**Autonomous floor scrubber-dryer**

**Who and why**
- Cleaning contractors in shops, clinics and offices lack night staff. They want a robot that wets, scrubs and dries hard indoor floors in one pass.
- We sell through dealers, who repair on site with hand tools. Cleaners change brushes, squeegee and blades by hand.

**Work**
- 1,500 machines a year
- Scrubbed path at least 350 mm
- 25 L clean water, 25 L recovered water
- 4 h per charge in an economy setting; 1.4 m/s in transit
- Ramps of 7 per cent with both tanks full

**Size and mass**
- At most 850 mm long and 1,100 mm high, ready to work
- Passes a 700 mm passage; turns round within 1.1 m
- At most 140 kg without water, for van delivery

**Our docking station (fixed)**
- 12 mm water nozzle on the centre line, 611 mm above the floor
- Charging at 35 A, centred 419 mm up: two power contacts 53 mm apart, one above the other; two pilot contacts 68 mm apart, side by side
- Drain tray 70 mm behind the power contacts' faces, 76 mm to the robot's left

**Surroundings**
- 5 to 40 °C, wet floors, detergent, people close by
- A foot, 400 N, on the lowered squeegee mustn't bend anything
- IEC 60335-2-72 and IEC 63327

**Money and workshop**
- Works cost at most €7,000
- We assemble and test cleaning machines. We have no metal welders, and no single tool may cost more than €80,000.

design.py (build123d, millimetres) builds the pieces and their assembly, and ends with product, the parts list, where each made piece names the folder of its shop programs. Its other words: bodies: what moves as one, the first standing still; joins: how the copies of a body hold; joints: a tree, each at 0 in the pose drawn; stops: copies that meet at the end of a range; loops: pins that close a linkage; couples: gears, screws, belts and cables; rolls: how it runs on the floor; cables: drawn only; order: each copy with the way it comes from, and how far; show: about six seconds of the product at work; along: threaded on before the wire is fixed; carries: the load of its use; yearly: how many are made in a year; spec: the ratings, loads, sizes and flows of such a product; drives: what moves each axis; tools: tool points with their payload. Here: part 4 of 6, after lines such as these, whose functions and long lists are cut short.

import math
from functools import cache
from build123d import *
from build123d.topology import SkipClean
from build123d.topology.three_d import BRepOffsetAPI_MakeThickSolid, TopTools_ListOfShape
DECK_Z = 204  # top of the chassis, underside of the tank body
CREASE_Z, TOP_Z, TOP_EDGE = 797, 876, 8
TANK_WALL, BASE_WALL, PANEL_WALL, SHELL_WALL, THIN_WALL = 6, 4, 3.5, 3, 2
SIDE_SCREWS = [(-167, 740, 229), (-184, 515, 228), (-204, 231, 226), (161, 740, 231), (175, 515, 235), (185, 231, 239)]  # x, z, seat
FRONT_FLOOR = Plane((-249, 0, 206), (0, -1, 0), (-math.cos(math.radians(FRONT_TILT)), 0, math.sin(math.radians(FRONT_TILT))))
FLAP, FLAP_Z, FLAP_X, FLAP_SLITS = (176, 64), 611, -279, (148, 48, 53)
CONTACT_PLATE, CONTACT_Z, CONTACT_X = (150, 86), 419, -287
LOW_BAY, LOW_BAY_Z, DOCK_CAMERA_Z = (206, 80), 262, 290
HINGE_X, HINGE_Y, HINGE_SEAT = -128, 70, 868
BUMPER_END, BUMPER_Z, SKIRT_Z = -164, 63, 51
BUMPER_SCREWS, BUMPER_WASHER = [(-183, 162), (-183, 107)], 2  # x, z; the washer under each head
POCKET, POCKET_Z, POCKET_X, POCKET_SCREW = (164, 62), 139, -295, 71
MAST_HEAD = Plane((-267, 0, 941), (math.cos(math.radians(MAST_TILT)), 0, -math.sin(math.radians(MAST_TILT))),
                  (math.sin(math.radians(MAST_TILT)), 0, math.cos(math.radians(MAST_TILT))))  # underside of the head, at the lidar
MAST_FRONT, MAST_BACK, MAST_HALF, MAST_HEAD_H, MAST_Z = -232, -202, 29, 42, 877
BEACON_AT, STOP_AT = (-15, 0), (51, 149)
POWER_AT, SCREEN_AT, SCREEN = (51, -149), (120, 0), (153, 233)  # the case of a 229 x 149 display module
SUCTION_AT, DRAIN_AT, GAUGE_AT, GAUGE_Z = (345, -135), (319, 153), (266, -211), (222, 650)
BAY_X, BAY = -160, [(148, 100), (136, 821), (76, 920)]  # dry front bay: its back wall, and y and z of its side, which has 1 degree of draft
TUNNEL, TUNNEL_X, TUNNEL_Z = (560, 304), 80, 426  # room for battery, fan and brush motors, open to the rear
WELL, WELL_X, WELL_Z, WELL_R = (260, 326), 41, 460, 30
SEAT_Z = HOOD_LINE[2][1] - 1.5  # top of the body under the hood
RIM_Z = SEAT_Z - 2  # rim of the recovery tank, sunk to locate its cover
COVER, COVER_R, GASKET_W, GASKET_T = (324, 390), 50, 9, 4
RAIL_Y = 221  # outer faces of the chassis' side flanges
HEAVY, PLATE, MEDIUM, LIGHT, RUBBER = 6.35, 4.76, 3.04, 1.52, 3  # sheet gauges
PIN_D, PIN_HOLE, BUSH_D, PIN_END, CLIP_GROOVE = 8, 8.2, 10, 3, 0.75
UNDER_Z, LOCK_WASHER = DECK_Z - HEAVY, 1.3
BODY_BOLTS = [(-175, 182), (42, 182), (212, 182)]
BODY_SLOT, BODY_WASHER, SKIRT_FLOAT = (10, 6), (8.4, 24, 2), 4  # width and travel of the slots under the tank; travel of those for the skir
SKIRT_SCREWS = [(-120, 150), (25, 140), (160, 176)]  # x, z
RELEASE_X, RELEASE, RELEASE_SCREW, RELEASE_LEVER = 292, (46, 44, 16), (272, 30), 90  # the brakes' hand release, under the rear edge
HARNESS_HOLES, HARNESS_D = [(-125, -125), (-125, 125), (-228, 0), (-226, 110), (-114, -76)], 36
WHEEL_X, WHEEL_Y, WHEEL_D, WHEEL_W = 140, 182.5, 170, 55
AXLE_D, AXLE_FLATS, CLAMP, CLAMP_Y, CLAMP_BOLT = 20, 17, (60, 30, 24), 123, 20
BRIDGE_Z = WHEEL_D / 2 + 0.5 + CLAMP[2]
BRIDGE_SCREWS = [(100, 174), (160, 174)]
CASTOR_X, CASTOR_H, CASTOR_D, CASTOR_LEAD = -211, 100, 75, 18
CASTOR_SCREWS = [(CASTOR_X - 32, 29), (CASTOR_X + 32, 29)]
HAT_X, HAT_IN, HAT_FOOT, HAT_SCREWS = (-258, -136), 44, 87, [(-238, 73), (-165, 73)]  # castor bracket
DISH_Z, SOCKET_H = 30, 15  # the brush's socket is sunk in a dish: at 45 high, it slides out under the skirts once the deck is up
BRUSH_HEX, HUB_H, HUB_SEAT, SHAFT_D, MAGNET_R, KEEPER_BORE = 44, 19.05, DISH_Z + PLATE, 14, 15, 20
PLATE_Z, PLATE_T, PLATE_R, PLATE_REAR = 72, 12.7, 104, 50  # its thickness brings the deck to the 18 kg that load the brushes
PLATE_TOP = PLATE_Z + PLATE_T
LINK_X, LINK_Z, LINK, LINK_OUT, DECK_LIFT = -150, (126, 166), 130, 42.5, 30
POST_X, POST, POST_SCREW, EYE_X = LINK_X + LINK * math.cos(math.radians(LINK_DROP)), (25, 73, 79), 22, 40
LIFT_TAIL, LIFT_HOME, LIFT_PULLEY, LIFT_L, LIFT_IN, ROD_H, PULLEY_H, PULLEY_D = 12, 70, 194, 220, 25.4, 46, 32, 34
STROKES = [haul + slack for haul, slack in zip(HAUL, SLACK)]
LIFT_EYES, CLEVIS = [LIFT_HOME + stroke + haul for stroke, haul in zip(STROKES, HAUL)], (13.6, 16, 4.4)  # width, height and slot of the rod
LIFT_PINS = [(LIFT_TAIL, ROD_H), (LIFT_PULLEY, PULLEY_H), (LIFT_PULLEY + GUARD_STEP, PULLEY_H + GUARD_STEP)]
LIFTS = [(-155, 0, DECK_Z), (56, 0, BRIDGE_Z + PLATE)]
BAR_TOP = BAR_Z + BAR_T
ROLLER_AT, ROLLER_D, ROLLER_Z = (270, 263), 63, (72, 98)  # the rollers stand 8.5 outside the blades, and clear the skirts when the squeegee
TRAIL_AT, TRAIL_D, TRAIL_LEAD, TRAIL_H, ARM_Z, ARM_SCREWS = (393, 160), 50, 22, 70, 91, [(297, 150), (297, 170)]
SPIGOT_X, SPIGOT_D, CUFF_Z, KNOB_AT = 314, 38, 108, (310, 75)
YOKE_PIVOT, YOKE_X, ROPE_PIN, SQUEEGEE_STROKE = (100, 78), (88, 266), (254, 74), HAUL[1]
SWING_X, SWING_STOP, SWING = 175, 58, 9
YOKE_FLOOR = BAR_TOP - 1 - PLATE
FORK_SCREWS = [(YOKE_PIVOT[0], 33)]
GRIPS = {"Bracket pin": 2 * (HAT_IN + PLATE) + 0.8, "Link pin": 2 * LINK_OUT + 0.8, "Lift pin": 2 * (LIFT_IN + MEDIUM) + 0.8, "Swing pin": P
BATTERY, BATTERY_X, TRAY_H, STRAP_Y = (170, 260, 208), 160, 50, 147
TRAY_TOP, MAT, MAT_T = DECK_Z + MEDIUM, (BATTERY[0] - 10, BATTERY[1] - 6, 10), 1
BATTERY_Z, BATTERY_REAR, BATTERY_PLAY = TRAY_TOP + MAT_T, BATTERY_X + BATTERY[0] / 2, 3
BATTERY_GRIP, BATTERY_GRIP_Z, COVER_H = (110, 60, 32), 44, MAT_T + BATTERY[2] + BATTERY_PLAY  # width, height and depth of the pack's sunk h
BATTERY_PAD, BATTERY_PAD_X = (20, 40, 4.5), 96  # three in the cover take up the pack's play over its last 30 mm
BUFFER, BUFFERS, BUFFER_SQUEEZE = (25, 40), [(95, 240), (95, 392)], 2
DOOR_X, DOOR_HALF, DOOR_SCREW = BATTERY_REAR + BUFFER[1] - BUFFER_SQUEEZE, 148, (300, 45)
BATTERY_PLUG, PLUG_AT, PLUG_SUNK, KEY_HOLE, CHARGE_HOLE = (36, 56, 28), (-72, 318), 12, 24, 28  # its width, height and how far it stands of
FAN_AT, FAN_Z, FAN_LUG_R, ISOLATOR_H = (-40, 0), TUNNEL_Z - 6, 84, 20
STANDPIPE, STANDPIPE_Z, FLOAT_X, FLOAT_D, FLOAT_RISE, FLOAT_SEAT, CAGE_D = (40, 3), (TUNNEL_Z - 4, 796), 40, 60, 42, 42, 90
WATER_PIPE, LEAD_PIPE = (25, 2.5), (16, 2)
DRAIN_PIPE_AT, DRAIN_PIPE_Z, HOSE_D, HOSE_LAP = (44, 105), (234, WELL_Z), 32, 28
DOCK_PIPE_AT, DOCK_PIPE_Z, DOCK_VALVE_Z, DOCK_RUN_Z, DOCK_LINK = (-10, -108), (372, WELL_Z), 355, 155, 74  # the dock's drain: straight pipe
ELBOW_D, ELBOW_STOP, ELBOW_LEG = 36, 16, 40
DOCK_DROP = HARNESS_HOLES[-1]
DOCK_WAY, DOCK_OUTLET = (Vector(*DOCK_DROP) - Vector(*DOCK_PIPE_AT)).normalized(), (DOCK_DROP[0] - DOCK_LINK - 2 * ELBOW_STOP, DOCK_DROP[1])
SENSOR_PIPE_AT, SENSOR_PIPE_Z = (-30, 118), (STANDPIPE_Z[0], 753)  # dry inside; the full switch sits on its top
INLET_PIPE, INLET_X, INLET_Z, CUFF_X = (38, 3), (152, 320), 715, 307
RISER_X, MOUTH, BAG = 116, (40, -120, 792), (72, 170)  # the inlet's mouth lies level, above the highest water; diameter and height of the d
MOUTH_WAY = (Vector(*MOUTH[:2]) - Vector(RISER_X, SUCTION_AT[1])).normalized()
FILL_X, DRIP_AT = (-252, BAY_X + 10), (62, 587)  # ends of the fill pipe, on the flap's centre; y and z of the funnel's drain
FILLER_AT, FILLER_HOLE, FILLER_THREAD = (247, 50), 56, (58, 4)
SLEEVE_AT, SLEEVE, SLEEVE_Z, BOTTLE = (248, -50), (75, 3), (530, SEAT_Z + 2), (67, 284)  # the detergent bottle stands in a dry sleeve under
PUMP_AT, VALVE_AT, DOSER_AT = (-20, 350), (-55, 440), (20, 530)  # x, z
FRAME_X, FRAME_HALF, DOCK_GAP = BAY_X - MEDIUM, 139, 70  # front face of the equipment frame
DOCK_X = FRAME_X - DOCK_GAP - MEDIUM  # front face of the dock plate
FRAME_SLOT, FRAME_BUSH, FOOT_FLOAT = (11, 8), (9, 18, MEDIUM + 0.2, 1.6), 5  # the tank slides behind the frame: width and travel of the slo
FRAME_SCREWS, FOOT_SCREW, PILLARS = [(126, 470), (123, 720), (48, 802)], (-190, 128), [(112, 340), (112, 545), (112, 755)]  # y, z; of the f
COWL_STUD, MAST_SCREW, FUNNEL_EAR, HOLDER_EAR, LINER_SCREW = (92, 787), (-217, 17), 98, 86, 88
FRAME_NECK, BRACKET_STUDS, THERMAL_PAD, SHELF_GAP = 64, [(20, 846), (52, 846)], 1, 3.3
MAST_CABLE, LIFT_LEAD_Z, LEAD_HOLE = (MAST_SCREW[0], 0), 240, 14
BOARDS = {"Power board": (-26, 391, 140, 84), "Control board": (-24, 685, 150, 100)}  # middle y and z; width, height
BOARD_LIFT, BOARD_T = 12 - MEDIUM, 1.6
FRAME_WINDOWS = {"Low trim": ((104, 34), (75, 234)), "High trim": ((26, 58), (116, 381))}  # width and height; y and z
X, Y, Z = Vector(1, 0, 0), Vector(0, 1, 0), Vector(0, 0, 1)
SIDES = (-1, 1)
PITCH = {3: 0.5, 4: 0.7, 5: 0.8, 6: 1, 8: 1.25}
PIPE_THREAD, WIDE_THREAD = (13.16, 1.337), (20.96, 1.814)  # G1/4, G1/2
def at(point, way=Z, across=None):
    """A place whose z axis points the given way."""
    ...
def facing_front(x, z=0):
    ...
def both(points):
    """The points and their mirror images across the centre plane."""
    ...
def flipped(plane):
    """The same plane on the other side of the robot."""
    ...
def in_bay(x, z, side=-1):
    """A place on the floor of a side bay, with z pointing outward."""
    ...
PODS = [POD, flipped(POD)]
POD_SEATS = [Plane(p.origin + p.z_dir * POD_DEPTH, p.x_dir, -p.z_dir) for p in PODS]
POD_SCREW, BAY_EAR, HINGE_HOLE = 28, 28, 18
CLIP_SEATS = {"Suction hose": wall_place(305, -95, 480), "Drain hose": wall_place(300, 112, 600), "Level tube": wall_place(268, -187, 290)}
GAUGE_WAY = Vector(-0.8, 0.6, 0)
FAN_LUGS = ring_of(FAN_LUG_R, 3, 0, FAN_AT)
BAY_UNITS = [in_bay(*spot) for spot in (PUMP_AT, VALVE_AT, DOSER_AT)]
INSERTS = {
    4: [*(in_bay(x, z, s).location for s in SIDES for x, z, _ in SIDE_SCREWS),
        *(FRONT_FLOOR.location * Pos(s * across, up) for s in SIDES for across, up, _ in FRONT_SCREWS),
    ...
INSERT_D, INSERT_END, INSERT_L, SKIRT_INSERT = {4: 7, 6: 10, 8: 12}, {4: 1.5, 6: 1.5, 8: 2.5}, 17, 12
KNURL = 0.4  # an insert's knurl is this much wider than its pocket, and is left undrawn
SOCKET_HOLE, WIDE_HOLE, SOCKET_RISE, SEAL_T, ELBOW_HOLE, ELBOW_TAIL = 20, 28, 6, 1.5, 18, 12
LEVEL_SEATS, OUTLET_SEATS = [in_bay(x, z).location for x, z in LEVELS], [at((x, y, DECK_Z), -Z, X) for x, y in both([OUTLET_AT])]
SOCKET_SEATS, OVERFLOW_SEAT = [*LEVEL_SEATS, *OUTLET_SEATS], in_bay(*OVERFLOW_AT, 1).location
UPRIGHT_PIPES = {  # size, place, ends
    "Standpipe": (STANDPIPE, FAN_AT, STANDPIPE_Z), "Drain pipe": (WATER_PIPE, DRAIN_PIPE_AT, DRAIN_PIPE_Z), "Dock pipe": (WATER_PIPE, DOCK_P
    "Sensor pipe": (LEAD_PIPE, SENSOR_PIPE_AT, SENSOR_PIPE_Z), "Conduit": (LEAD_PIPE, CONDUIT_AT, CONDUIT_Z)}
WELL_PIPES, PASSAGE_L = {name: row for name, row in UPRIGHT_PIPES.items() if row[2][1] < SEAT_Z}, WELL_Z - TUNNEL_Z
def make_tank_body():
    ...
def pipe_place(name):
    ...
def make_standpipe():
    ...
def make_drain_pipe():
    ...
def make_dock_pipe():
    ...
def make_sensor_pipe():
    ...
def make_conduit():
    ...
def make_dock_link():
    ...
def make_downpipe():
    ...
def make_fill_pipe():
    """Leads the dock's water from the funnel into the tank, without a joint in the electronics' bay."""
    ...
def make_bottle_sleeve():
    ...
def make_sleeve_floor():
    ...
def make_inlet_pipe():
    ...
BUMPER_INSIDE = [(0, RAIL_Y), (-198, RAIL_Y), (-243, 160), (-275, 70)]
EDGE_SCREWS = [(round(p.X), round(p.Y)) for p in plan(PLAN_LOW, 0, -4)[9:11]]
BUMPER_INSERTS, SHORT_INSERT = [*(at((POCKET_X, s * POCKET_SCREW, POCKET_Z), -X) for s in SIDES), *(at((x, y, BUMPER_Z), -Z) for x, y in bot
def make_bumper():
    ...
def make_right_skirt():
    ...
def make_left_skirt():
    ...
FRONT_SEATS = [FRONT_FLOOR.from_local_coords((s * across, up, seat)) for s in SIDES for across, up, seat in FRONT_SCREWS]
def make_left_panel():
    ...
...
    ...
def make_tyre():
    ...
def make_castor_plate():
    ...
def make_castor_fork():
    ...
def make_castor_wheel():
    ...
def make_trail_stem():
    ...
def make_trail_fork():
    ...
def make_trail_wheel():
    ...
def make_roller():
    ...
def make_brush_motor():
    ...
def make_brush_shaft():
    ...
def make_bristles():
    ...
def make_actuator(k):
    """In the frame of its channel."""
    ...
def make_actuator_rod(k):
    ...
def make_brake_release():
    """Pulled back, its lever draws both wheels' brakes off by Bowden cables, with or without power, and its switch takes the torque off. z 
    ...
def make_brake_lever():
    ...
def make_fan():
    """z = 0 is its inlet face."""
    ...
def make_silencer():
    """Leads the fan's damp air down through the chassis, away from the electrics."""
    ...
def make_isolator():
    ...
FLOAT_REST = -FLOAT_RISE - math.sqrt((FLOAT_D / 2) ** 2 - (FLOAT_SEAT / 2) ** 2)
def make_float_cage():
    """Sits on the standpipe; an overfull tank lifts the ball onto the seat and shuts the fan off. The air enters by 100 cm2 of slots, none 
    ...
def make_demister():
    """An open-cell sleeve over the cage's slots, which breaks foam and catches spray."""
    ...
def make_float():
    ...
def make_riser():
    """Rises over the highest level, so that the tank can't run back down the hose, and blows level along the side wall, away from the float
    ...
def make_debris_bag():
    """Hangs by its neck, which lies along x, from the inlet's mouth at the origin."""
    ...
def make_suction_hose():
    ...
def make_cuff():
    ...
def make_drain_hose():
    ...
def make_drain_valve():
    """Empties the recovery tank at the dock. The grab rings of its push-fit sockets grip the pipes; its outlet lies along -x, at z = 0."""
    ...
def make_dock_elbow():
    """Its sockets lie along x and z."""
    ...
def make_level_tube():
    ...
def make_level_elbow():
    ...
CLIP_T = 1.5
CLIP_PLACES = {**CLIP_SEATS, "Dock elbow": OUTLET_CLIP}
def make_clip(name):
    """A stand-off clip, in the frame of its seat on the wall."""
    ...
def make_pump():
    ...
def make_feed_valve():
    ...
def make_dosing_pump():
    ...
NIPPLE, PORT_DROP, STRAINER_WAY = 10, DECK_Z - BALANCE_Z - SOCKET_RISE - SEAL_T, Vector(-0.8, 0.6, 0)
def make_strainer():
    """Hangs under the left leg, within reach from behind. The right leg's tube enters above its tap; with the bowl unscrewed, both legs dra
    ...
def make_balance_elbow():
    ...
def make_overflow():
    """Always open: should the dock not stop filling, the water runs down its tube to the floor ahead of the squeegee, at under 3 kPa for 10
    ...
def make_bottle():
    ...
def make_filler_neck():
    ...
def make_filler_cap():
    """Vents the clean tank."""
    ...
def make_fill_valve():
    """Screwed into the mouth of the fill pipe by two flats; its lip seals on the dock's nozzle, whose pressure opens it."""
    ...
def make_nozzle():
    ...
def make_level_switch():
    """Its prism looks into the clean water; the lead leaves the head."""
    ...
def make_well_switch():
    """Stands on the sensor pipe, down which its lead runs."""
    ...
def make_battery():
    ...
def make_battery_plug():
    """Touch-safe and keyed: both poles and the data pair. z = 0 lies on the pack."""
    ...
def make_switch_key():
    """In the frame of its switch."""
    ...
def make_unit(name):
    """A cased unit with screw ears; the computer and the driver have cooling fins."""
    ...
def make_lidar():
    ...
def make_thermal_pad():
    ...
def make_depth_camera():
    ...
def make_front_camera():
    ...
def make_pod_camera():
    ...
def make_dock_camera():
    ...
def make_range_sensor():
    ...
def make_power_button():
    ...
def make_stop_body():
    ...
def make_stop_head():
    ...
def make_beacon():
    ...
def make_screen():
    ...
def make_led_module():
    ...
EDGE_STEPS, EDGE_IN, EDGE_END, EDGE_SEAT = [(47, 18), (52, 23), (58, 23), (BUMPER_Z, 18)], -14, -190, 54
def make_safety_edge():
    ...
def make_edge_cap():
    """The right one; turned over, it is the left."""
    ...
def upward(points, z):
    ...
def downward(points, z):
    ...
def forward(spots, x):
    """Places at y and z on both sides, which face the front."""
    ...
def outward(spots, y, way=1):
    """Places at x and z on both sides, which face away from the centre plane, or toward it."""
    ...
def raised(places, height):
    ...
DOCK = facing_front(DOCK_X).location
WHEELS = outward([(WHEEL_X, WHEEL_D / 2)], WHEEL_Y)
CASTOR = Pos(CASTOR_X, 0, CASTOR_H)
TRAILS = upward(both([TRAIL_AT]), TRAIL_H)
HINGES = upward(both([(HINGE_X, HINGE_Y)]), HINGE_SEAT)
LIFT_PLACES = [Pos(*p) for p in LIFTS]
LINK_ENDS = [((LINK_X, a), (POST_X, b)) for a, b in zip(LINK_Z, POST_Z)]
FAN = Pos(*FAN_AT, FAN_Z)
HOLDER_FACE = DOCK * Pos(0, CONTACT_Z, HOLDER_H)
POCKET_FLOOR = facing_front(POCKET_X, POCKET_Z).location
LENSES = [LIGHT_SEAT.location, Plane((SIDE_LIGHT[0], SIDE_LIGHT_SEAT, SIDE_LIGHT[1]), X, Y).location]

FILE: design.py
STUD_BACKS, UNIT_STUDS = [HOLDER_FACE * at((*p, 0), -Z, X * -math.copysign(1, p[0])) for p in STUDS], unit_holes(FRAME_X) + unit_holes(DOOR_X)
LUG_SEATS, OUTLETS = [STUD_BACKS[k] * Pos(0, 0, CONTACT_SLEEVE[1]) for k in LUGGED], raised(OUTLET_SEATS, SOCKET_RISE + SEAL_T)
WELL_SWITCH, ROPE_STUD_AT = Pos(*SENSOR_PIPE_AT, SENSOR_PIPE_Z[1]), Pos(EYE_X, 0, PLATE_TOP)
BAND_STUD, BAND_T = 25, RUBBER + LIGHT
SWING_PINS = [(SWING_X, 0), (SWING_X + SWING_STOP, 0)]
ROD_EYES = [(x + eye, y, z + ROD_H) for (x, y, z), eye in zip(LIFTS, LIFT_EYES)]
DOCK_CORNERS = [Vector(*DOCK_DROP, DOCK_VALVE_Z), Vector(*DOCK_DROP, DOCK_RUN_Z), Vector(*DOCK_OUTLET, DOCK_RUN_Z)]
RELEASE_PLACE, OVERFLOW = Pos(RELEASE_X, 0, UNDER_Z), OVERFLOW_SEAT * Pos(0, 0, SOCKET_RISE + SEAL_T)
PINS = {  # each lies along its z axis
    "Bracket pin": [at((x, 0, z), Y, X) for x, z in [*(end[0] for end in LINK_ENDS), YOKE_PIVOT]],
    "Link pin": [at((x, 0, z), Y, X) for x, z in [*(end[1] for end in LINK_ENDS), ROPE_PIN]],
    "Lift pin": [p * at((u, 0, h), Y, -Z) for p in LIFT_PLACES for u, h in LIFT_PINS],
    "Swing pin": [*upward(SWING_PINS, YOKE_FLOOR + GRIPS["Swing pin"] / 2 - 0.2), *(at(p, Y, -Z) for p in ROD_EYES)]}  # the same pin closes each rod's fork
PLACES = {
    **PINS,
    **{name + " clip": [p * Pos(0, 0, s * (GRIPS[name] + CLIP_GROOVE) / 2 - 0.35) for p in places for s in SIDES] for name, places in PINS.items()},
    **{f"Insert M{d}": places for d, places in INSERTS.items()},
    **{name: [HOLDER_FACE * Pos(*spot) for spot in spots] for name, spots in CONTACTS.items()},
    **{name: [facing_front(FRAME_X).location * Pos(s * y, z) for s in SIDES] for name, (_, (y, z)) in FRAME_WINDOWS.items()},
    "Harness bush": upward(HARNESS_HOLES, DECK_Z),
    "Lead bush": [at((FRAME_X, 0, LIFT_LEAD_Z), -X), *downward([MAST_CABLE], MAST_Z - MEDIUM), *upward([MAST_CABLE], MAST_Z + SHELL_WALL + MEDIUM)],
    "Skirt insert": outward(SKIRT_SCREWS, RAIL_Y, -1),
    "Axle clamp": [Pos(WHEEL_X, s * CLAMP_Y, WHEEL_D / 2) * Rot(turn, 0, 0) * Pos(0, 0, -0.5) for s in SIDES for turn in (180, 0)],
    "Wheel bearing": [p * Pos(0, 0, s * 20.6) for p in WHEELS for s in SIDES],
    "Castor wheel": outward([(CASTOR_X - CASTOR_LEAD, CASTOR_D / 2)], 13.6),
    "Deck link": [at(((a[0] + b[0]) / 2, s * LINK_OUT, (a[1] + b[1]) / 2), Y * -s, (b[0] - a[0], 0, b[1] - a[1])) for s in SIDES for a, b in LINK_ENDS],
    "Link bush": [at((x, s * (LINK_OUT - PLATE * k), z), Y * s * (1 - 2 * k)) for s in SIDES for ends in LINK_ENDS for k, (x, z) in enumerate(ends)],
    "Yoke bush": outward([YOKE_PIVOT], LINK_OUT),
    "Magnet": [Pos(*spot, HUB_SEAT) * Pos(*p) for spot in BRUSHES for p in HUB_MAGNETS],
    "Pulley": [p * at((LIFT_PULLEY, 0, PULLEY_H), Y) for p in LIFT_PLACES],
    "Swing washer": upward(SWING_PINS, BAR_TOP + HEAVY),
    "Trail wheel": [p * at((TRAIL_LEAD, 0, TRAIL_D / 2 - TRAIL_H), Y) for p in TRAILS],
    "Bumper washer": outward(BUMPER_SCREWS, RAIL_Y + BASE_WALL),
    "Guard washer": raised(GUARD_SEATS, RUBBER),
    "Level elbow": [at((*GAUGE_AT, z), GAUGE_WAY, way) for z, way in zip(GAUGE_Z, (Z, -Z))],
    "Board standoff": [at((BAY_X, y, z), -X) for y, z in BOARD_POSTS],
    "Unit stud": [at((x + MEDIUM, y, z), -X) for x, y, z in UNIT_STUDS],
    "Unit nut": [at((x - 3, y, z), -X) for x, y, z in UNIT_STUDS],
    "Bracket stud": forward(BRACKET_STUDS, BAY_X + MEDIUM),
    "Bracket nut": forward(BRACKET_STUDS, FRAME_X),
    "Clinch nut": downward(HINGE_BOLTS, HINGE_SEAT - MEDIUM),
    "Socket": SOCKET_SEATS,
    "Socket seal": raised(SOCKET_SEATS, SOCKET_RISE),
    "Level switch": raised(LEVEL_SEATS, SOCKET_RISE + SEAL_T),
    "Ear clamp": [at((*GAUGE_AT, z), Z, -GAUGE_WAY) for z in (GAUGE_Z[0] + 19, GAUGE_Z[1] - 19)],
    "Hose clamp": [at((*DRAIN_PIPE_AT, DRAIN_PIPE_Z[0] + HOSE_LAP - 10), Z, -Y)],
    "Dock elbow": [at(corner, way, across) for corner, way, across in zip(DOCK_CORNERS, (-Z, Z, -Z), (-DOCK_WAY, -X, X))],
    "Dock link": [at(corner + way * ELBOW_STOP, way) for corner, way in zip(DOCK_CORNERS, (-DOCK_WAY, -X))],
    "Pipe seal": upward([DRAIN_PIPE_AT, DOCK_PIPE_AT], TUNNEL_Z),
    "Rope eye": [Pos(ROPE_PIN[0], 0, ROPE_PIN[1]), *(at(p, X, -Z) for p in ROD_EYES)],
    "Body washer": downward(both(BODY_BOLTS), UNDER_Z),
    "Battery pad": [*(at((BATTERY_PAD_X, s * (BATTERY[1] / 2 + BATTERY_PLAY), TRAY_TOP + COVER_H / 2), -Y * s, X) for s in SIDES), at((BATTERY_PAD_X, 0, TRAY_TOP + COVER_H), -Z, X)],
    "Frame bush": forward(FRAME_SCREWS, BAY_X),
    "Cowl stud": forward([COWL_STUD], BAY_X),
    "Cowl nut": forward([COWL_STUD], FRAME_X - SHELL_WALL),
    "Band nut": raised(STUD_SEATS, BAND_T),
    "Contact sleeve": [STUD_BACKS[k] for k in LUGGED],
    "Charge lug": LUG_SEATS,
    "Lug washer": raised(LUG_SEATS, LUG_T),
    "Pillar stud": forward(PILLARS, BAY_X),
    "Contact stud": [HOLDER_FACE * at((*p, MEDIUM), -Z) for p in STUDS],
    "Contact nut": [p * Pos(0, 0, CONTACT_SLEEVE[1] + LUG_T + SPRING_WASHER if k in LUGGED else SHELL_WALL) for k, p in enumerate(STUD_BACKS)],
    "Buffer": forward(BUFFERS, DOOR_X),
    "Bumper insert": BUMPER_INSERTS,
    "Lock washer": downward(both(HAT_SCREWS) + both(BRIDGE_SCREWS), UNDER_Z - PLATE),
    "Castor nut": upward(both(CASTOR_SCREWS), CASTOR_H + PLATE),
    "Fork nut": downward(both(FORK_SCREWS), BRIDGE_Z - PLATE),
    "Mast nut": downward(both([MAST_SCREW]), MAST_Z - MEDIUM),
    "Axle nut": upward(both(CLAMP_BOLTS), BRIDGE_Z + PLATE),
    "Hinge nut": downward(HOOD_BOLTS, HINGE_SEAT - PANEL_WALL),
    "Height nut": upward(both([TRAIL_AT]), ARM_Z - 4),
    "Panel nut": [*downward([BEACON_AT, STOP_AT, POWER_AT], TOP_Z - PANEL_WALL), at((DOCK_X + MEDIUM, 0, DOCK_CAMERA_Z), X), at((BUMPER_INSIDE[-1][0], 0, POCKET_Z), X)],
    "Light": [*(p * LENS_FACE.offset(-2).location for p in LENSES), *(p.offset(0.6 - SHELL_WALL).location for p in (flipped(shoulder_plane()), shoulder_plane()))]}
DEEP_SEAT = 233  # panel screws beyond this are the longer ones
# Screws in tapped metal that have no lock nut or lock washer are set with medium thread locker.
SCREWS = {  # their standard, and where each bears
    "Side panel screw": ("ISO7380 M4x35", [at((x, s * seat, z), Y * s) for s in SIDES for x, z, seat in SIDE_SCREWS if seat < DEEP_SEAT]),
    "Long panel screw": ("ISO7380 M4x40", [at((x, s * seat, z), Y * s) for s in SIDES for x, z, seat in SIDE_SCREWS if seat > DEEP_SEAT]),
    "Front panel screw": ("ISO7380 M4x25", [at(seat, FRONT_FLOOR.z_dir) for seat in FRONT_SEATS]),
    "Release screw": ("ISO7380 M5x10", downward(both([RELEASE_SCREW]), UNDER_Z - 3)),
    "Pod screw": ("ISO4762 M4x16", [p.location * Pos(s * POD_SCREW, 0, 6) for p in POD_SEATS for s in SIDES]),
    "Bay screw": ("ISO7380 M4x12", [p.location * Pos(0, s * BAY_EAR, 3) for p in BAY_UNITS for s in SIDES]),
    "Clip screw": ("ISO7380 M4x12", [p.offset(CLIP_T + 0.1).location for p in CLIP_PLACES.values()]),
    "Frame screw": ("ISO4762 M6x16", raised(PLACES["Frame bush"], sum(FRAME_BUSH[2:]))),
    "Foot screw": ("ISO4762 M5x10", upward(both([FOOT_SCREW]), DECK_Z + MEDIUM)),
    "Hinge screw": ("ISO10642 M6x16", upward(HINGE_BOLTS, HINGE_SEAT + 7)),
    "Hood screw": ("ISO10642 M6x20", upward(HOOD_BOLTS, HINGE_SEAT + 7)),
    "Fan screw": ("ISO4762 M6x12", downward(FAN_LUGS, TUNNEL_Z - ISOLATOR_H - 4)),
    "Body bolt": ("ISO4762 M8x20", raised(PLACES["Body washer"], BODY_WASHER[2])),
    "Skirt screw": ("ISO7380 M6x16", outward(SKIRT_SCREWS, RAIL_Y - HEAVY, -1)),
    "Bumper screw": ("ISO4762 M6x12", outward(BUMPER_SCREWS, RAIL_Y + BASE_WALL + BUMPER_WASHER)),
    "Bezel screw": ("ISO7380 M4x8", [POCKET_FLOOR * Pos(s * POCKET_SCREW, 0, 2.5) for s in SIDES]),
    "Edge screw": ("ISO7380 M4x16", downward(both(EDGE_SCREWS), EDGE_SEAT)),
    "Bracket screw": ("ISO4762 M6x12", downward(both(HAT_SCREWS), UNDER_Z - PLATE - LOCK_WASHER)),
    "Bridge screw": ("ISO4762 M6x12", downward(both(BRIDGE_SCREWS), UNDER_Z - PLATE - LOCK_WASHER)),
    "Castor screw": ("ISO4762 M6x20", downward(both(CASTOR_SCREWS), CASTOR_H - 4)),
    "Axle bolt": ("ISO4762 M8x65", downward(both(CLAMP_BOLTS), WHEEL_D - BRIDGE_Z)),
    "Fork screw": ("ISO4762 M5x20", upward(both(FORK_SCREWS), BRIDGE_Z + PLATE)),
    "Deck lift screw": ("ISO7380 M4x10", upward(lift_screws(0), LIFTS[0][2] + MEDIUM)),
    "Squeegee lift screw": ("ISO7380 M4x8", upward(lift_screws(1), LIFTS[1][2] + MEDIUM)),
    "Battery screw": ("ISO7380 M6x12", upward(both(STRAP_SCREWS), TRAY_TOP + LIGHT)),
    "Door screw": ("ISO7380 M6x10", upward(both([DOOR_SCREW]), DECK_Z + MEDIUM)),
    "Buffer screw": ("ISO7380 M6x10", [at((DOOR_X + MEDIUM, s * y, z), X) for s in SIDES for y, z in BUFFERS]),
    "Motor screw": ("ISO4762 M6x20", downward(MOTOR_SCREWS, PLATE_Z)),
    "Post screw": ("ISO4762 M8x25", downward(both([(POST_X, POST_SCREW)]), PLATE_Z)),
    "Guard screw": ("ISO7380 M4x12", raised(GUARD_SEATS, RUBBER + WASHERS[4][2])),
    "Hub screw": ("ISO7380 M6x12", downward(BRUSHES, HUB_SEAT - 1.6)),
    "Keeper screw": ("ISO7380 M3x6", downward([(x + u, y + v) for x, y in BRUSHES for u, v in KEEPER_SCREWS], DISH_Z - DISC_WALL)),
    "Band stud": (f"ISO4026 M4x{BAND_STUD}", raised(STUD_SEATS, BAND_STUD - RIM_THREAD + 1)),
    "Band peg": ("ISO4026 M4x12", raised(PEG_SEATS, BAND_T)),
    "Arm screw": ("ISO4762 M5x20", upward(both(ARM_SCREWS), BAR_TOP + HEAVY)),
    "Dock unit screw": ("ISO7380 M3x6", [*(at((x - 3, y, z), -X) for x, y, z in unit_holes(DOCK_X)), *forward(DOCK_SCREWS[:2], DOCK_X - SHELL_WALL), *forward(DOCK_SCREWS[2:], DOCK_X - LINER_WALL)]),
    "Board screw": ("ISO7380 M3x6", [at((FRAME_X - BOARD_LIFT - BOARD_T, y, z), -X) for y, z in BOARD_POSTS]),
    "Pillar screw": ("ISO7380 M5x12", forward(PILLARS, DOCK_X)),
    "Camera screw": ("ISO7380 M3x8", [at((DOCK_X + MEDIUM, s * y, z), X) for y, z in CAMERA_SCREWS for s in SIDES]),
    "Mast screw": ("ISO7380 M4x16", upward(both([MAST_SCREW]), MAST_Z + SHELL_WALL + MEDIUM)),
    "Cap screw": ("ISO7380 M3x8", CAP_SCREWS)}


def screw(name):
    return standard(SCREWS[name][0])


def board_place(name):
    y, z = BOARDS[name][:2]
    return facing_front(FRAME_X - BOARD_LIFT).location * Pos(-y, z)


if __name__ == "__main__":
    assembly = Compound(children=[
        make_tank_body(),  # Tank body-1
        pipe_place("Standpipe") * make_standpipe(),  # Standpipe-1
        pipe_place("Drain pipe") * make_drain_pipe(),  # Drain pipe-1
        pipe_place("Dock pipe") * make_dock_pipe(),  # Dock pipe-1
        pipe_place("Sensor pipe") * make_sensor_pipe(),  # Sensor pipe-1
        pipe_place("Conduit") * make_conduit(),  # Conduit-1
        Pos(*FAN_AT, TUNNEL_Z) * make_pipe_seal(STANDPIPE[0]),  # Standpipe seal-1
        *[p * make_pipe_seal(WATER_PIPE[0]) for p in PLACES["Pipe seal"]],  # Pipe seal
        Pos(*SENSOR_PIPE_AT, TUNNEL_Z) * make_pipe_seal(LEAD_PIPE[0]),  # Sensor pipe seal-1
        OVERFLOW_SEAT * make_socket(WIDE_HOLE, WIDE_THREAD[0]),  # Overflow socket-1
        OVERFLOW_SEAT * Pos(0, 0, SOCKET_RISE) * make_overflow_seal(),  # Overflow seal-1
        OVERFLOW * make_overflow(),  # Overflow-1
        at((FILL_X[0], 0, FLAP_Z), X) * make_fill_pipe(),  # Fill pipe-1
        Pos(*SLEEVE_AT, SLEEVE_Z[0]) * make_bottle_sleeve(),  # Bottle sleeve-1
        Pos(*SLEEVE_AT, SLEEVE_Z[0]) * make_sleeve_floor(),  # Sleeve floor-1
        Pos(*FILLER_AT, SEAT_Z) * make_filler_neck(),  # Filler neck-1
        Pos(*FILLER_AT, SEAT_Z) * make_filler_cap(),  # Filler cap-1
        at((INLET_X[0], SUCTION_AT[1], INLET_Z), X) * make_inlet_pipe(),  # Inlet pipe-1
        *[p * make_insert(4) for p in PLACES["Insert M4"]],  # Insert M4
        *[p * make_insert(6) for p in PLACES["Insert M6"]],  # Insert M6
        *[p * make_insert(8) for p in PLACES["Insert M8"]],  # Insert M8
        *[p * make_socket() for p in PLACES["Socket"]],  # Socket
        *[p * make_socket_seal() for p in PLACES["Socket seal"]],  # Socket seal
        *[p * make_level_switch() for p in PLACES["Level switch"]],  # Level switch
        WELL_SWITCH * make_switch_seal(),  # Switch seal-1
        WELL_SWITCH * make_well_switch(),  # Well switch-1
        make_bumper(),  # Bumper-1
        *[p * make_bumper_washer() for p in PLACES["Bumper washer"]],  # Bumper washer
        make_left_skirt(),  # Left skirt-1
        make_right_skirt(),  # Right skirt-1
        *[p * make_insert(6, SKIRT_INSERT) for p in PLACES["Skirt insert"]],  # Skirt insert
        *[p * make_insert(4, SHORT_INSERT) for p in PLACES["Bumper insert"]],  # Bumper insert
        make_safety_edge(),  # Safety edge-1
        *[p * make_edge_cap() for p in (Pos(0, 0, 47 + BUMPER_Z) * Rot(180, 0, 0), Pos())],  # Edge cap
        POCKET_FLOOR * make_bezel(),  # Bezel-1
        POCKET_FLOOR * Pos(0, 0, 2.5) * make_range_sensor(),  # Range sensor-1
        make_left_panel(),  # Left panel-1
        make_right_panel(),  # Right panel-1
        *[p * make_side_lens() for p in LENSES],  # Side lens
        make_front_panel(),  # Front panel-1
        make_cowl(),  # Cowl-1
        facing_front(FRAME_X).location * make_cowl_gasket(),  # Cowl gasket-1
        make_shelf_seal(),  # Shelf seal-1
        make_crest_cord(),  # Crest cord-1
        at(ENTRY_AT, -X, -Y) * make_lead_entry(),  # Lead entry-1
        make_left_lens(),  # Left lens-1
        make_right_lens(),  # Right lens-1
        *[p * make_led_module() for p in PLACES["Light"]],  # Light
        make_mast(),  # Mast-1
        CAP_SEAT.location * make_mast_cap(),  # Mast cap-1
        make_neck_cover(),  # Neck cover-1
        MAST_HEAD.location * make_lidar(),  # Lidar-1
        MAST_HEAD.location * make_thermal_pad(),  # Thermal pad-1
        *[p.location * Rot(0, 0, turn) * make_pod_cover() for p, turn in zip(PODS, (0, 180))],  # Pod cover
        *[p.location * make_pod_camera() for p in PODS],  # Pod camera
        make_hood(),  # Hood-1
        *[p * make_fixed_leaf() for p in HINGES],  # Fixed leaf
        *[p * make_moving_leaf() for p in HINGES],  # Moving leaf
        Pos(*BEACON_AT, TOP_Z) * make_beacon(),  # Beacon-1
        Pos(*STOP_AT, TOP_Z) * make_stop_body(),  # Stop button-1
        Pos(*STOP_AT, TOP_Z) * make_stop_head(),  # Stop button head-1
        Pos(*POWER_AT, TOP_Z) * make_power_button(),  # Power button-1
        Pos(*SCREEN_AT, TOP_Z) * make_screen(),  # Screen-1
        *[p * make_panel_nut() for p in PLACES["Panel nut"]],  # Panel nut

        Pos(WELL_X, 0, RIM_Z + GASKET_T) * make_tank_cover(),  # Tank cover-1
        Pos(WELL_X, 0, RIM_Z) * make_cover_gasket(),  # Cover gasket-1
        Pos(*FAN_AT, STANDPIPE_Z[1]) * make_float_cage(),  # Float cage-1
        Pos(FLOAT_X, 0, STANDPIPE_Z[1]) * make_demister(),  # Demister-1
        Pos(FLOAT_X, 0, STANDPIPE_Z[1] + FLOAT_REST) * make_float(),  # Float-1
        make_riser(),  # Inlet riser-1
        at(MOUTH, Z, MOUTH_WAY) * make_debris_bag(),  # Debris bag-1
        FAN * make_fan(),  # Fan-1
        make_silencer(),  # Silencer-1
        Pos(*FAN_AT, STANDPIPE_Z[1]) * make_cage_seal(),  # Cage seal-1
        FAN * make_fan_gasket(),  # Fan gasket-1
        *[p * make_isolator() for p in upward(FAN_LUGS, TUNNEL_Z)],  # Isolator
        make_suction_hose(),  # Suction hose-1
        make_drain_hose(),  # Drain hose-1
        at((*DOCK_PIPE_AT, DOCK_VALVE_Z), Z, -DOCK_WAY) * make_drain_valve(),  # Drain valve-1
        *[p * make_dock_link() for p in PLACES["Dock link"]],  # Dock link
        Pos(DOCK_CORNERS[1] + Z * ELBOW_STOP) * make_downpipe(),  # Downpipe-1
        *[p * make_dock_elbow() for p in PLACES["Dock elbow"]],  # Dock elbow
        *[p * make_hose_clamp() for p in PLACES["Hose clamp"]],  # Hose clamp
        OUTLET_CLIP.offset(0.1).location * make_clip("Dock elbow"),  # Dock elbow clip-1
        *[p * make_ear_clamp() for p in PLACES["Ear clamp"]],  # Ear clamp
        Pos(*GAUGE_AT) * make_level_tube(),  # Level tube-1
        *[p * make_level_elbow() for p in PLACES["Level elbow"]],  # Level elbow
        CLIP_SEATS["Suction hose"].offset(0.1).location * make_clip("Suction hose"),  # Suction hose clip-1
        CLIP_SEATS["Drain hose"].offset(0.1).location * make_clip("Drain hose"),  # Drain hose clip-1
        CLIP_SEATS["Level tube"].offset(0.1).location * make_clip("Level tube"),  # Level tube clip-1
        in_bay(*PUMP_AT).location * make_pump(),  # Solution pump-1
        in_bay(*VALVE_AT).location * make_feed_valve(),  # Feed valve-1
        OUTLETS[0] * make_strainer(),  # Strainer-1
        OUTLETS[1] * make_balance_elbow(),  # Balance elbow-1
        in_bay(*DOSER_AT).location * make_dosing_pump(),  # Dosing pump-1
        Pos(*SLEEVE_AT, SLEEVE_Z[0]) * make_bottle(),  # Detergent bottle-1
        at((FILL_X[0], 0, FLAP_Z), -X) * make_fill_valve(),  # Fill valve-1
        make_chassis(),  # Chassis-1
        *[p * make_body_washer() for p in PLACES["Body washer"]],  # Body washer
        RELEASE_PLACE * make_brake_release(),  # Brake release-1
        RELEASE_PLACE * make_brake_lever(),  # Brake lever-1
        *[p * make_harness_bush() for p in PLACES["Harness bush"]],  # Harness bush
        Pos(BATTERY_X, 0, DECK_Z) * make_battery_tray(),  # Battery tray-1
        Pos(BATTERY_X, 0, TRAY_TOP) * make_battery_mat(),  # Battery mat-1
        Pos(BATTERY_X, 0, BATTERY_Z) * make_battery(),  # Battery-1
        at((BATTERY_REAR, *PLUG_AT), X, Y) * make_battery_plug(),  # Battery plug-1
        Pos(BATTERY_X, 0, TRAY_TOP) * make_battery_cover(),  # Battery cover-1
        *[p * make_battery_pad() for p in PLACES["Battery pad"]],  # Battery pad
        Pos(*MAST_CABLE, MAST_Z + SHELL_WALL) * make_mast_plate(),  # Mast plate-1
        make_battery_door(),  # Battery door-1
        unit_place("Main fuse") * make_unit("Main fuse"),  # Main fuse-1
        unit_place("Main switch") * make_unit("Main switch"),  # Main switch-1
        unit_place("Main switch") * make_switch_key(),  # Switch key-1
        unit_place("Charge socket") * make_unit("Charge socket"),  # Charge socket-1
        *[p * make_buffer() for p in PLACES["Buffer"]],  # Buffer
        make_axle_bridge(),  # Axle bridge-1
        *[p * make_axle_clamp() for p in PLACES["Axle clamp"]],  # Axle clamp
        *[p * make_wheel_stator() for p in WHEELS],  # Wheel stator
        *[p * make_wheel_bearing() for p in PLACES["Wheel bearing"]],  # Wheel bearing
        *[p * make_wheel_rotor() for p in WHEELS],  # Wheel rotor
        *[p * make_tyre() for p in WHEELS],  # Tyre
        make_castor_bracket(),  # Castor bracket-1
        CASTOR * make_castor_plate(),  # Castor plate-1
        CASTOR * make_castor_fork(),  # Castor fork-1
        *[p * make_castor_wheel() for p in PLACES["Castor wheel"]],  # Castor wheel
        make_deck_plate(),  # Deck plate-1
        Pos(POST_X, 0, PLATE_TOP) * make_deck_post(),  # Deck post-1
        *[p * make_deck_link() for p in PLACES["Deck link"]],  # Deck link
        *[p * make_bush() for p in PLACES["Link bush"]],  # Link bush
        ROPE_STUD_AT * make_rope_stud(),  # Rope stud-1
        ROPE_STUD_AT * standard("ISO4032 M6"),  # Rope nut-1
        at((EYE_X, 0, PLATE_Z), -Z) * standard("ISO7040 M6"),  # Rope lock nut-1
        *[p * make_nozzle() for p in upward(NOZZLES, PLATE_TOP)],  # Nozzle
        *[p * make_splash_guard() for p in GUARD_PLACES],  # Splash guard
        *[p * standard("ISO7089 M4") for p in PLACES["Guard washer"]],  # Guard washer
        *[p * make_brush_motor() for p in upward(BRUSHES, PLATE_TOP)],  # Brush motor
        *[p * make_brush_shaft() for p in upward(BRUSHES, PLATE_TOP)],  # Brush shaft
        *[p * make_brush_hub() for p in upward(BRUSHES, HUB_SEAT)],  # Brush hub
        *[p * make_hub_washer() for p in downward(BRUSHES, HUB_SEAT)],  # Hub washer
        *[p * standard("MAGNET 10x3") for p in PLACES["Magnet"]],  # Magnet
        *[p * make_brush_disc() for p in upward(BRUSHES, 0)],  # Brush disc
        *[p * make_keeper() for p in upward(BRUSHES, DISH_Z)],  # Keeper
        *[p * make_bristles() for p in upward(BRUSHES, 0)],  # Bristles
        *[p * make_lift_channel() for p in LIFT_PLACES],  # Lift channel
        LIFT_PLACES[0] * make_actuator(0),  # Actuator-1
        LIFT_PLACES[0] * make_actuator_rod(0),  # Actuator rod-1
        LIFT_PLACES[1] * make_actuator(1),  # Short actuator-1
        LIFT_PLACES[1] * make_actuator_rod(1),  # Short actuator rod-1
        *[p * make_rope_eye() for p in PLACES["Rope eye"]],  # Rope eye
        *[p * make_pulley() for p in PLACES["Pulley"]],  # Pulley
        *[p * make_bracket_pin() for p in PLACES["Bracket pin"]],  # Bracket pin
        *[p * make_link_pin() for p in PLACES["Link pin"]],  # Link pin
        *[p * make_lift_pin() for p in PLACES["Lift pin"]],  # Lift pin
        *[p * make_swing_pin() for p in PLACES["Swing pin"]],  # Swing pin
        *[p * standard("DIN6799 6") for p in PLACES["Bracket pin clip"]],  # Bracket pin clip
        *[p * standard("DIN6799 6") for p in PLACES["Link pin clip"]],  # Link pin clip
        *[p * standard("DIN6799 6") for p in PLACES["Lift pin clip"]],  # Lift pin clip
        *[p * standard("DIN6799 6") for p in PLACES["Swing pin clip"]],  # Swing pin clip
        make_yoke_fork(),  # Yoke fork-1
        make_yoke(),  # Yoke-1
        *[p * make_bush() for p in PLACES["Yoke bush"]],  # Yoke bush
        make_carrier(),  # Carrier-1
        at((SWING_X, 0, BAR_TOP), -Z) * make_bush(),  # Swing bush-1
        Pos(SWING_X + SWING_STOP, 0, BAR_TOP - 1) * make_slide_washer(),  # Slide washer-1
        *[p * standard("ISO7089 M8") for p in PLACES["Swing washer"]],  # Swing washer
        make_squeegee_bar(),  # Squeegee bar-1
        REAR_CENTRE * make_rear_blade(),  # Rear blade-1
        REAR_CENTRE * make_rear_band(),  # Rear band-1
        FRONT_CENTRE * make_front_blade(),  # Front blade-1
        FRONT_CENTRE * make_front_band(),  # Front band-1
        Pos(SPIGOT_X, 0, BAR_TOP) * make_spigot(),  # Spigot-1
        make_cuff(),  # Hose cuff-1
        *[p * make_clamp_knob() for p in upward(both([KNOB_AT]), BAR_TOP + HEAVY)],  # Clamp knob
        *[p * make_roller() for p in upward(both([ROLLER_AT]), BAR_TOP)],  # Roller
        *[p * make_roller_screw() for p in upward(both([ROLLER_AT]), BAR_TOP)],  # Roller screw
        *[Pos(0, s * TRAIL_AT[1]) * make_castor_arm() for s in SIDES],  # Castor arm
        *[p * make_trail_stem() for p in TRAILS],  # Trail stem
        *[p * make_trail_fork() for p in TRAILS],  # Trail fork
        *[p * make_trail_wheel() for p in PLACES["Trail wheel"]],  # Trail wheel
        *[p * standard("ISO4035 M8") for p in PLACES["Height nut"]],  # Height nut
        *[p * make_height_knob() for p in upward(both([TRAIL_AT]), ARM_Z + HEAVY)],  # Height knob
        make_front_frame(),  # Front frame-1
        *[p * make_frame_bush() for p in PLACES["Frame bush"]],  # Frame bush
        *[p * standard("STUD M4x12") for p in PLACES["Cowl stud"]],  # Cowl stud
        *[p * standard("ISO10511 M4") for p in PLACES["Cowl nut"]],  # Cowl nut
        make_hinge_bracket(),  # Hinge bracket-1
        *[p * standard("STUD M5x15") for p in PLACES["Bracket stud"]],  # Bracket stud
        *[p * standard("ISO7040 M5") for p in PLACES["Bracket nut"]],  # Bracket nut
        *[p * standard("CLINCH M6") for p in PLACES["Clinch nut"]],  # Clinch nut
        *[p * make_lead_bush() for p in PLACES["Lead bush"]],  # Lead bush
        *[p * make_trim("Low trim") for p in PLACES["Low trim"]],  # Low trim
        *[p * make_trim("High trim") for p in PLACES["High trim"]],  # High trim
        *[p * standard("STANDOFF M3x12") for p in PLACES["Board standoff"]],  # Board standoff
        *[p * standard("STUD M5x12") for p in PLACES["Pillar stud"]],  # Pillar stud
        *[p * make_pillar() for p in forward(PILLARS, FRAME_X)],  # Pillar
        board_place("Power board") * make_power_board(),  # Power board-1
        board_place("Control board") * make_control_board(),  # Control board-1
        unit_place("Traction driver") * make_unit("Traction driver"),  # Traction driver-1
        unit_place("Contactor") * make_unit("Contactor"),  # Contactor-1
        unit_place("Charge fuse") * make_unit("Charge fuse"),  # Charge fuse-1
        unit_place("Charge relay") * make_unit("Charge relay"),  # Charge relay-1
        unit_place("Safety relay") * make_unit("Safety relay"),  # Safety relay-1
        unit_place("Computer") * make_unit("Computer"),  # Computer-1
        unit_place("Speaker") * make_unit("Speaker"),  # Speaker-1
        unit_place("Radio") * make_unit("Radio"),  # Radio-1
        unit_place("Microphone array") * make_unit("Microphone array"),  # Microphone array-1
        make_dock_plate(),  # Dock plate-1
        DOCK * Pos(0, FLAP_Z) * make_funnel(),  # Funnel-1
        DOCK * Pos(0, FLAP_Z) * make_fill_seal(),  # Fill seal-1
        DOCK * Pos(0, FLAP_Z, FUNNEL_H) * make_flap(),  # Flap-1
        DOCK * Pos(0, CONTACT_Z) * make_contact_holder(),  # Contact holder-1
        *[p * make_long_contact() for p in PLACES["Long contact"]],  # Long contact
        *[p * make_short_contact() for p in PLACES["Short contact"]],  # Short contact
        *[p * standard("STUD M4x12") for p in PLACES["Contact stud"]],  # Contact stud
        *[p * standard("ISO4032 M4") for p in PLACES["Contact nut"]],  # Contact nut
        *[p * make_contact_sleeve() for p in PLACES["Contact sleeve"]],  # Contact sleeve
        *[p * make_charge_lug() for p in PLACES["Charge lug"]],  # Charge lug
        *[p * standard("DIN137 M4") for p in PLACES["Lug washer"]],  # Lug washer
        make_bay_liner(),  # Bay liner-1
        DOCK * Pos(0, DOCK_CAMERA_Z) * make_dock_camera(),  # Dock camera-1
        make_depth_camera(),  # Depth camera-1
        make_front_camera(),  # Front camera-1
        *[p * standard("ISO7040 M8") for p in PLACES["Axle nut"]],  # Axle nut
        *[p * standard("ISO7040 M6") for p in PLACES["Castor nut"]],  # Castor nut
        *[p * standard("ISO7040 M5") for p in PLACES["Fork nut"]],  # Fork nut
        *[p * standard("STUD M4x12") for p in PLACES["Unit stud"]],  # Unit stud
        *[p * standard("ISO10511 M4") for p in PLACES["Unit nut"]],  # Unit nut
        *[p * standard("ISO10511 M4") for p in PLACES["Mast nut"]],  # Mast nut
        *[p * make_lock_washer() for p in PLACES["Lock washer"]],  # Lock washer
        *[p * standard("ISO7040 M6") for p in PLACES["Hinge nut"]],  # Hinge nut
        *[p * screw("Side panel screw") for p in SCREWS["Side panel screw"][1]],  # Side panel screw
        *[p * screw("Long panel screw") for p in SCREWS["Long panel screw"][1]],  # Long panel screw
        *[p * screw("Front panel screw") for p in SCREWS["Front panel screw"][1]],  # Front panel screw
        *[p * screw("Release screw") for p in SCREWS["Release screw"][1]],  # Release screw
        *[p * screw("Pod screw") for p in SCREWS["Pod screw"][1]],  # Pod screw
        *[p * screw("Bay screw") for p in SCREWS["Bay screw"][1]],  # Bay screw
        *[p * screw("Clip screw") for p in SCREWS["Clip screw"][1]],  # Clip screw
        *[p * screw("Frame screw") for p in SCREWS["Frame screw"][1]],  # Frame screw
        *[p * screw("Foot screw") for p in SCREWS["Foot screw"][1]],  # Foot screw
        *[p * screw("Hinge screw") for p in SCREWS["Hinge screw"][1]],  # Hinge screw
        *[p * screw("Hood screw") for p in SCREWS["Hood screw"][1]],  # Hood screw
        *[p * screw("Fan screw") for p in SCREWS["Fan screw"][1]],  # Fan screw
        *[p * screw("Body bolt") for p in SCREWS["Body bolt"][1]],  # Body bolt
        *[p * screw("Skirt screw") for p in SCREWS["Skirt screw"][1]],  # Skirt screw
        *[p * screw("Bumper screw") for p in SCREWS["Bumper screw"][1]],  # Bumper screw
        *[p * screw("Bezel screw") for p in SCREWS["Bezel screw"][1]],  # Bezel screw
        *[p * screw("Edge screw") for p in SCREWS["Edge screw"][1]],  # Edge screw
        *[p * screw("Bracket screw") for p in SCREWS["Bracket screw"][1]],  # Bracket screw
        *[p * screw("Bridge screw") for p in SCREWS["Bridge screw"][1]],  # Bridge screw
        *[p * screw("Castor screw") for p in SCREWS["Castor screw"][1]],  # Castor screw
        *[p * screw("Axle bolt") for p in SCREWS["Axle bolt"][1]],  # Axle bolt
        *[p * screw("Fork screw") for p in SCREWS["Fork screw"][1]],  # Fork screw
        *[p * screw("Deck lift screw") for p in SCREWS["Deck lift screw"][1]],  # Deck lift screw
        *[p * screw("Squeegee lift screw") for p in SCREWS["Squeegee lift screw"][1]],  # Squeegee lift screw
        *[p * screw("Battery screw") for p in SCREWS["Battery screw"][1]],  # Battery screw
        *[p * screw("Door screw") for p in SCREWS["Door screw"][1]],  # Door screw
        *[p * screw("Buffer screw") for p in SCREWS["Buffer screw"][1]],  # Buffer screw
        *[p * screw("Motor screw") for p in SCREWS["Motor screw"][1]],  # Motor screw
        *[p * screw("Post screw") for p in SCREWS["Post screw"][1]],  # Post screw
        *[p * screw("Guard screw") for p in SCREWS["Guard screw"][1]],  # Guard screw
        *[p * screw("Hub screw") for p in SCREWS["Hub screw"][1]],  # Hub screw
        *[p * screw("Keeper screw") for p in SCREWS["Keeper screw"][1]],  # Keeper screw
        *[p * screw("Band stud") for p in SCREWS["Band stud"][1]],  # Band stud
        *[p * screw("Band peg") for p in SCREWS["Band peg"][1]],  # Band peg
        *[p * standard("DIN466 M4") for p in PLACES["Band nut"]],  # Band nut
        *[p * screw("Arm screw") for p in SCREWS["Arm screw"][1]],  # Arm screw
        *[p * screw("Dock unit screw") for p in SCREWS["Dock unit screw"][1]],  # Dock unit screw
        *[p * screw("Board screw") for p in SCREWS["Board screw"][1]],  # Board screw
        *[p * screw("Pillar screw") for p in SCREWS["Pillar screw"][1]],  # Pillar screw
        *[p * screw("Camera screw") for p in SCREWS["Camera screw"][1]],  # Camera screw
        *[p * screw("Mast screw") for p in SCREWS["Mast screw"][1]],  # Mast screw
        *[p * screw("Cap screw") for p in SCREWS["Cap screw"][1]],  # Cap screw
    ])


# ---------------------------------------------------------------- the product
def made(material, finish, *names, **more):
    return {name: {"folder": name.lower().replace(" ", "_"), "material": material, "finish": finish, **more} for name in names}


def bought(name, material, finish, grams, *threads, **more):
    return {"bought": name, "material": material, "finish": finish, "grams": grams, **({"threads": list(threads)} if threads else {}), **more}


def thread(male, d, z0, z1, on=(0, 0), pitch=None):
    return {"male": male, "d": d, "pitch": pitch or PITCH[d], "from": [*on, z0], "to": [*on, z1]}


def insert(d, length=INSERT_L):
    return bought(f"closed-end heat-set insert M{d} x {length} for polyethylene, knurled {INSERT_D[d] + KNURL:g} across", "stainless steel 303", "stainless steel", round(0.0035 * length * INSERT_D[d] ** 2, 1), thread(False, d, 0, INSERT_END[d] - length))


def camera_threads(y, z):
    return [{"male": False, "d": 3, "pitch": PITCH[3], "from": [DOCK_X, s * y, z], "to": [DOCK_X - 7, s * y, z]} for s in SIDES]


def pipe_thread(male, z0, z1):
    return thread(male, PIPE_THREAD[0], z0, z1, pitch=PIPE_THREAD[1])


def on_barrel(depth):
    return thread(True, 16, 0, -depth, pitch=1)


CHARCOAL, BLACK, STAINLESS, COATED = "#2b2c2e plastic", "black plastic", "stainless steel", "black paint"
HUB_MOTOR = "hub servo motor 24 V 200 W, 170 mm, 9 N m, with encoder, parking brake with cable release, and lip seal"
GEARMOTOR = "planetary gear motor 24 V 150 W, 12:1, 270 rpm, sealed, keyed shaft 14"
ACTUATORS = {name: f"electric linear actuator 24 V, 500 N, 10 mm/s, stroke {stroke}, self-locking, with end switches and forked rod end" for name, stroke in zip(("Actuator", "Short actuator"), STROKES)}
HAND_RELEASE = "brake release lever with detent, switch and two Bowden cables"
TWIN_CASTOR, STEM_CASTOR = "twin-wheel swivel castor 75, polyurethane, top plate, 120 kg", "swivel castor 50 x 18 with adjusting stem M8 x 36"
HINGE, STOP, EDGE = "torque hinge 60 x 60 with 90 degree stop, 4 N m", "emergency stop button 16 mm, low 30 mm head, twist release, 2 NC 5 A", "pressure-sensitive safety edge with end caps, 8k2"
SHUT_OFF, MAIN_SWITCH = "float shut-off with filter cage and weighted 60 mm ball, for 40 mm pipe", "battery main switch 100 A, sealed, with removable key"
BUSH = bought("flanged plain bush 8 x 10 x 5.5, flange 15, plastic", "filled pa6 with solid lubricant", "dark grey plastic", 0.37)
PIECES = {
    **made("HDPE", CHARCOAL, "Tank body", "Bumper", "Left skirt", "Right skirt", *UPRIGHT_PIPES, "Inlet pipe", "Fill pipe", "Dock link", "Downpipe", "Bottle sleeve", "Sleeve floor"),
    **made("ABS", "#46504f paint", "Left panel", "Right panel"),
    **made("ABS", "#47484b paint", "Front panel"),
    **made("ABS", CHARCOAL, "Hood", "Pod cover", "Funnel", "Bay liner"),
    **made("aluminium A356", "#2b2c2e paint", "Mast", "Mast cap"),
    **made("ABS", "#141516 plastic", "Cowl", "Neck cover", "Bezel"),
    **made("PC", "#25c3f0 plastic", "Side lens", "Left lens", "Right lens"),
    **made("PC", "clear", "Tank cover"),
    **made("PA6-GF30 V0", BLACK, "Contact holder"),
    **made("HDPE", "grey plastic", "Brush disc"),
    **made("rubber EPDM", "#3a3b3d rubber", "Flap", "Splash guard"),
    **made("PET", "white plastic", "Battery mat"),
    **made("rubber NR", "#e5301c rubber", "Rear blade", "Front blade"),
    **made("foam", "black foam", "Cover gasket", "Fan gasket", "Cowl gasket"),
    **made("mild steel S235", COATED, "Chassis", "Castor bracket", "Axle bridge", "Battery door"),
    **made("structural steel S355", COATED, "Front frame", "Hinge bracket"),
    **made("mild steel S235", "zinc steel", "Dock plate", "Lift channel", "Battery tray", "Battery cover", "Keeper", "Mast plate"),
    **made("stainless steel 304", STAINLESS, "Deck plate", "Deck link", "Yoke", "Yoke fork", "Carrier", "Castor arm", "Rear band", "Front band"),
    **made("stainless steel 303", STAINLESS, *PINS),
    **made("aluminium 6061-T6", "aluminium", "Axle clamp", "Deck post", "Brush hub", "Squeegee bar", "Spigot"),
    **made("acetal (POM)", "white plastic", "Pulley"),
    **made("copper", "nickel", *CONTACTS),
    **made("FR4", "green", *BOARDS),
    **{name: {"bought": code, "finish": "blackened steel" if name in ("Bumper screw", "Bezel screw", "Cap screw", "Pod screw", "Clip screw") else STAINLESS} for name, (code, _) in SCREWS.items()},
    **{name + " clip": {"bought": "DIN6799 6"} for name in PINS},
    **{name: {"bought": code} for name, code in (
        ("Axle nut", "ISO7040 M8"), ("Hinge nut", "ISO7040 M6"), ("Castor nut", "ISO7040 M6"), ("Fork nut", "ISO7040 M5"), ("Mast nut", "ISO10511 M4"),
        ("Unit stud", "STUD M4x12"), ("Unit nut", "ISO10511 M4"), ("Bracket stud", "STUD M5x15"), ("Bracket nut", "ISO7040 M5"), ("Clinch nut", "CLINCH M6"), ("Lug washer", "DIN137 M4"),
        ("Cowl stud", "STUD M4x12"), ("Cowl nut", "ISO10511 M4"),
        ("Height nut", "ISO4035 M8"), ("Contact nut", "ISO4032 M4"), ("Guard washer", "ISO7089 M4"), ("Swing washer", "ISO7089 M8"),
        ("Contact stud", "STUD M4x12"), ("Pillar stud", "STUD M5x12"), ("Board standoff", "STANDOFF M3x12"), ("Magnet", "MAGNET 10x3"))},
    **{name: {"bought": code, "finish": STAINLESS} for name, code in (("Band nut", "DIN466 M4"), ("Rope nut", "ISO4032 M6"), ("Rope lock nut", "ISO7040 M6"))},
    **{f"Insert M{d}": insert(d) for d in INSERTS}, "Skirt insert": insert(6, SKIRT_INSERT), "Bumper insert": insert(4, SHORT_INSERT),
    "Link bush": BUSH, "Yoke bush": BUSH, "Swing bush": BUSH,
    "Slide washer": bought("thrust washer 8.4 x 16 x 1, acetal", "acetal (POM)", "white plastic", 0.2),
    "Hub washer": bought("large washer M6, ISO 7093", "stainless steel 304", STAINLESS, 2.8),
    "Body washer": bought("large washer M8, ISO 7093", "stainless steel 304", STAINLESS, 6.3),
    "Frame bush": bought("flanged spacer 9 x 6.4 x 3.2, flange 18", "stainless steel 303", STAINLESS, 3.6),
    **{name: bought(f"flanged push-in pipe seal for {d} mm pipe, {PASSAGE_L} long", "rubber EPDM", "black rubber", round(0.75 * d))
       for name, (d, _) in (("Standpipe seal", STANDPIPE), ("Pipe seal", WATER_PIPE), ("Sensor pipe seal", LEAD_PIPE))},
    "Overflow socket": bought("spin-weld socket G1/2", "HDPE", CHARCOAL, 5, thread(False, WIDE_THREAD[0], SOCKET_RISE, -TANK_WALL, pitch=WIDE_THREAD[1])),
    "Overflow seal": bought("sealing washer G1/2", "pa6", "white plastic", 0.5),
    "Overflow": bought("push-in elbow G1/2 for 16 mm tube", "pp", "grey plastic", 18, thread(True, WIDE_THREAD[0], 0, -NIPPLE, pitch=WIDE_THREAD[1])),
    "Shelf seal": bought("self-adhesive closed-cell foam strip 10 x 5, cut to length", "foam", "black foam", 1),
    "Crest cord": bought("closed-cell foam cord 6, cut to length", "foam", "black foam", 1),
    "Battery pad": bought("self-adhesive foam pad 40 x 20 x 4.5, faced with film", "foam", "black foam", 0.5),
    "Lead entry": bought("split cable entry for four leads, for a 34 x 11 slot", "rubber EPDM", "black rubber", 2),
    "Thermal pad": bought("thermal gap pad 44 x 1, 3 W/m K", "silicone", "grey rubber", 4),
    "Brake release": bought(HAND_RELEASE, "zinc", "zinc steel", 190), "Brake lever": bought(HAND_RELEASE, "pa6", "yellow plastic", 16),
    "Bumper washer": bought("rubber-faced washer 6.4 x 16 x 2", "rubber EPDM", "black rubber", 1),
    "Switch seal": bought("sealing sleeve 12 x 9 x 6", "rubber EPDM", "black rubber", 0.5),
    "Fill seal": bought("sealing sleeve 31 x 25 x 9", "rubber EPDM", "black rubber", 3),
    "Socket": bought("spin-weld socket G1/4", "HDPE", CHARCOAL, 3, pipe_thread(False, SOCKET_RISE, -TANK_WALL)),
    "Socket seal": bought("sealing washer G1/4", "pa6", "white plastic", 0.3),
    "Filler neck": bought("spin-weld filler neck, bore 50", "HDPE", CHARCOAL, 15, thread(True, FILLER_THREAD[0], 4, 16, pitch=FILLER_THREAD[1])),
    "Filler cap": bought("vented screw cap 58", "pp", "blue plastic", 14, thread(False, FILLER_THREAD[0], 4, 16, pitch=FILLER_THREAD[1])),
    "Hose clamp": bought("worm-drive hose clamp 25-40 x 9, DIN 3017", "stainless steel 304", STAINLESS, 15),
    "Ear clamp": bought("ear clamp 16", "stainless steel 304", STAINLESS, 2, flexible=True),
    "Contact sleeve": bought("spacer sleeve 7 x 4.2 x 3.2, brass", "brass", "nickel", 0.7),
    "Charge lug": bought("crimp ring terminal M4, 6 mm2", "copper", "nickel", 3),
    "Lock washer": bought("lock washer M6, DIN 128", "stainless steel 304", STAINLESS, 0.7),
    "Buffer": bought("rubber buffer 25 x 40 with M6 bush", "rubber NR", "black rubber", 28, thread(False, 6, 0, 8)),
    "Cage seal": bought("sealing sleeve 46 x 40 x 18", "rubber EPDM", "black rubber", 11),
    "Harness bush": bought("push-in rubber cable bush for a 36 mm hole", "rubber EPDM", "black rubber", 2), "Lead bush": bought("push-in rubber cable bush for a 14 mm hole", "rubber EPDM", "black rubber", 0.5),
    **{name: bought("edge trim for 3 mm sheet, cut to length", "rubber EPDM", "black rubber", 3) for name in FRAME_WINDOWS},
    "Panel nut": bought("panel nut M16 x 1", "brass", "nickel", 3, thread(False, 16, 0, 3.5, pitch=1)),
    "Pillar": bought("hexagon pillar M5 x 70, tapped at both ends", "steel", "zinc steel", 26, thread(False, 5, 0, 12), thread(False, 5, DOCK_GAP, DOCK_GAP - 12)),
    "Rope stud": bought("swage stud M6 for 2 mm wire rope", "stainless steel 316", STAINLESS, 8, thread(True, 6, *ROPE_STUD[:2])),
    "Rope eye": bought("swage eye 9 for 2 mm wire rope", "stainless steel 316", STAINLESS, 4),
    "Roller screw": bought("shoulder screw 8 x 40, M6, ISO 7379, stainless", "stainless steel 304", STAINLESS, 23, thread(True, 6, 0, -11)),
    "Clamp knob": bought("star knob 32, M6x16 stud, DIN 6336", "pa6", BLACK, 15, thread(True, 6, 0, -16)),
    "Height knob": bought("star knob 32 with M8 bush", "pa6", BLACK, 14, thread(False, 8, 0, 19)),
    "Fixed leaf": bought(HINGE, "zinc", COATED, 125), "Moving leaf": bought(HINGE, "zinc", COATED, 83),
    "Wheel stator": bought(HUB_MOTOR, "steel", "steel", 2400), "Wheel bearing": bought(HUB_MOTOR, "steel", "steel", 20),
    "Wheel rotor": bought(HUB_MOTOR, "aluminium", "dark grey paint", 2000), "Tyre": bought(HUB_MOTOR, "rubber", "#77797c rubber", 470),
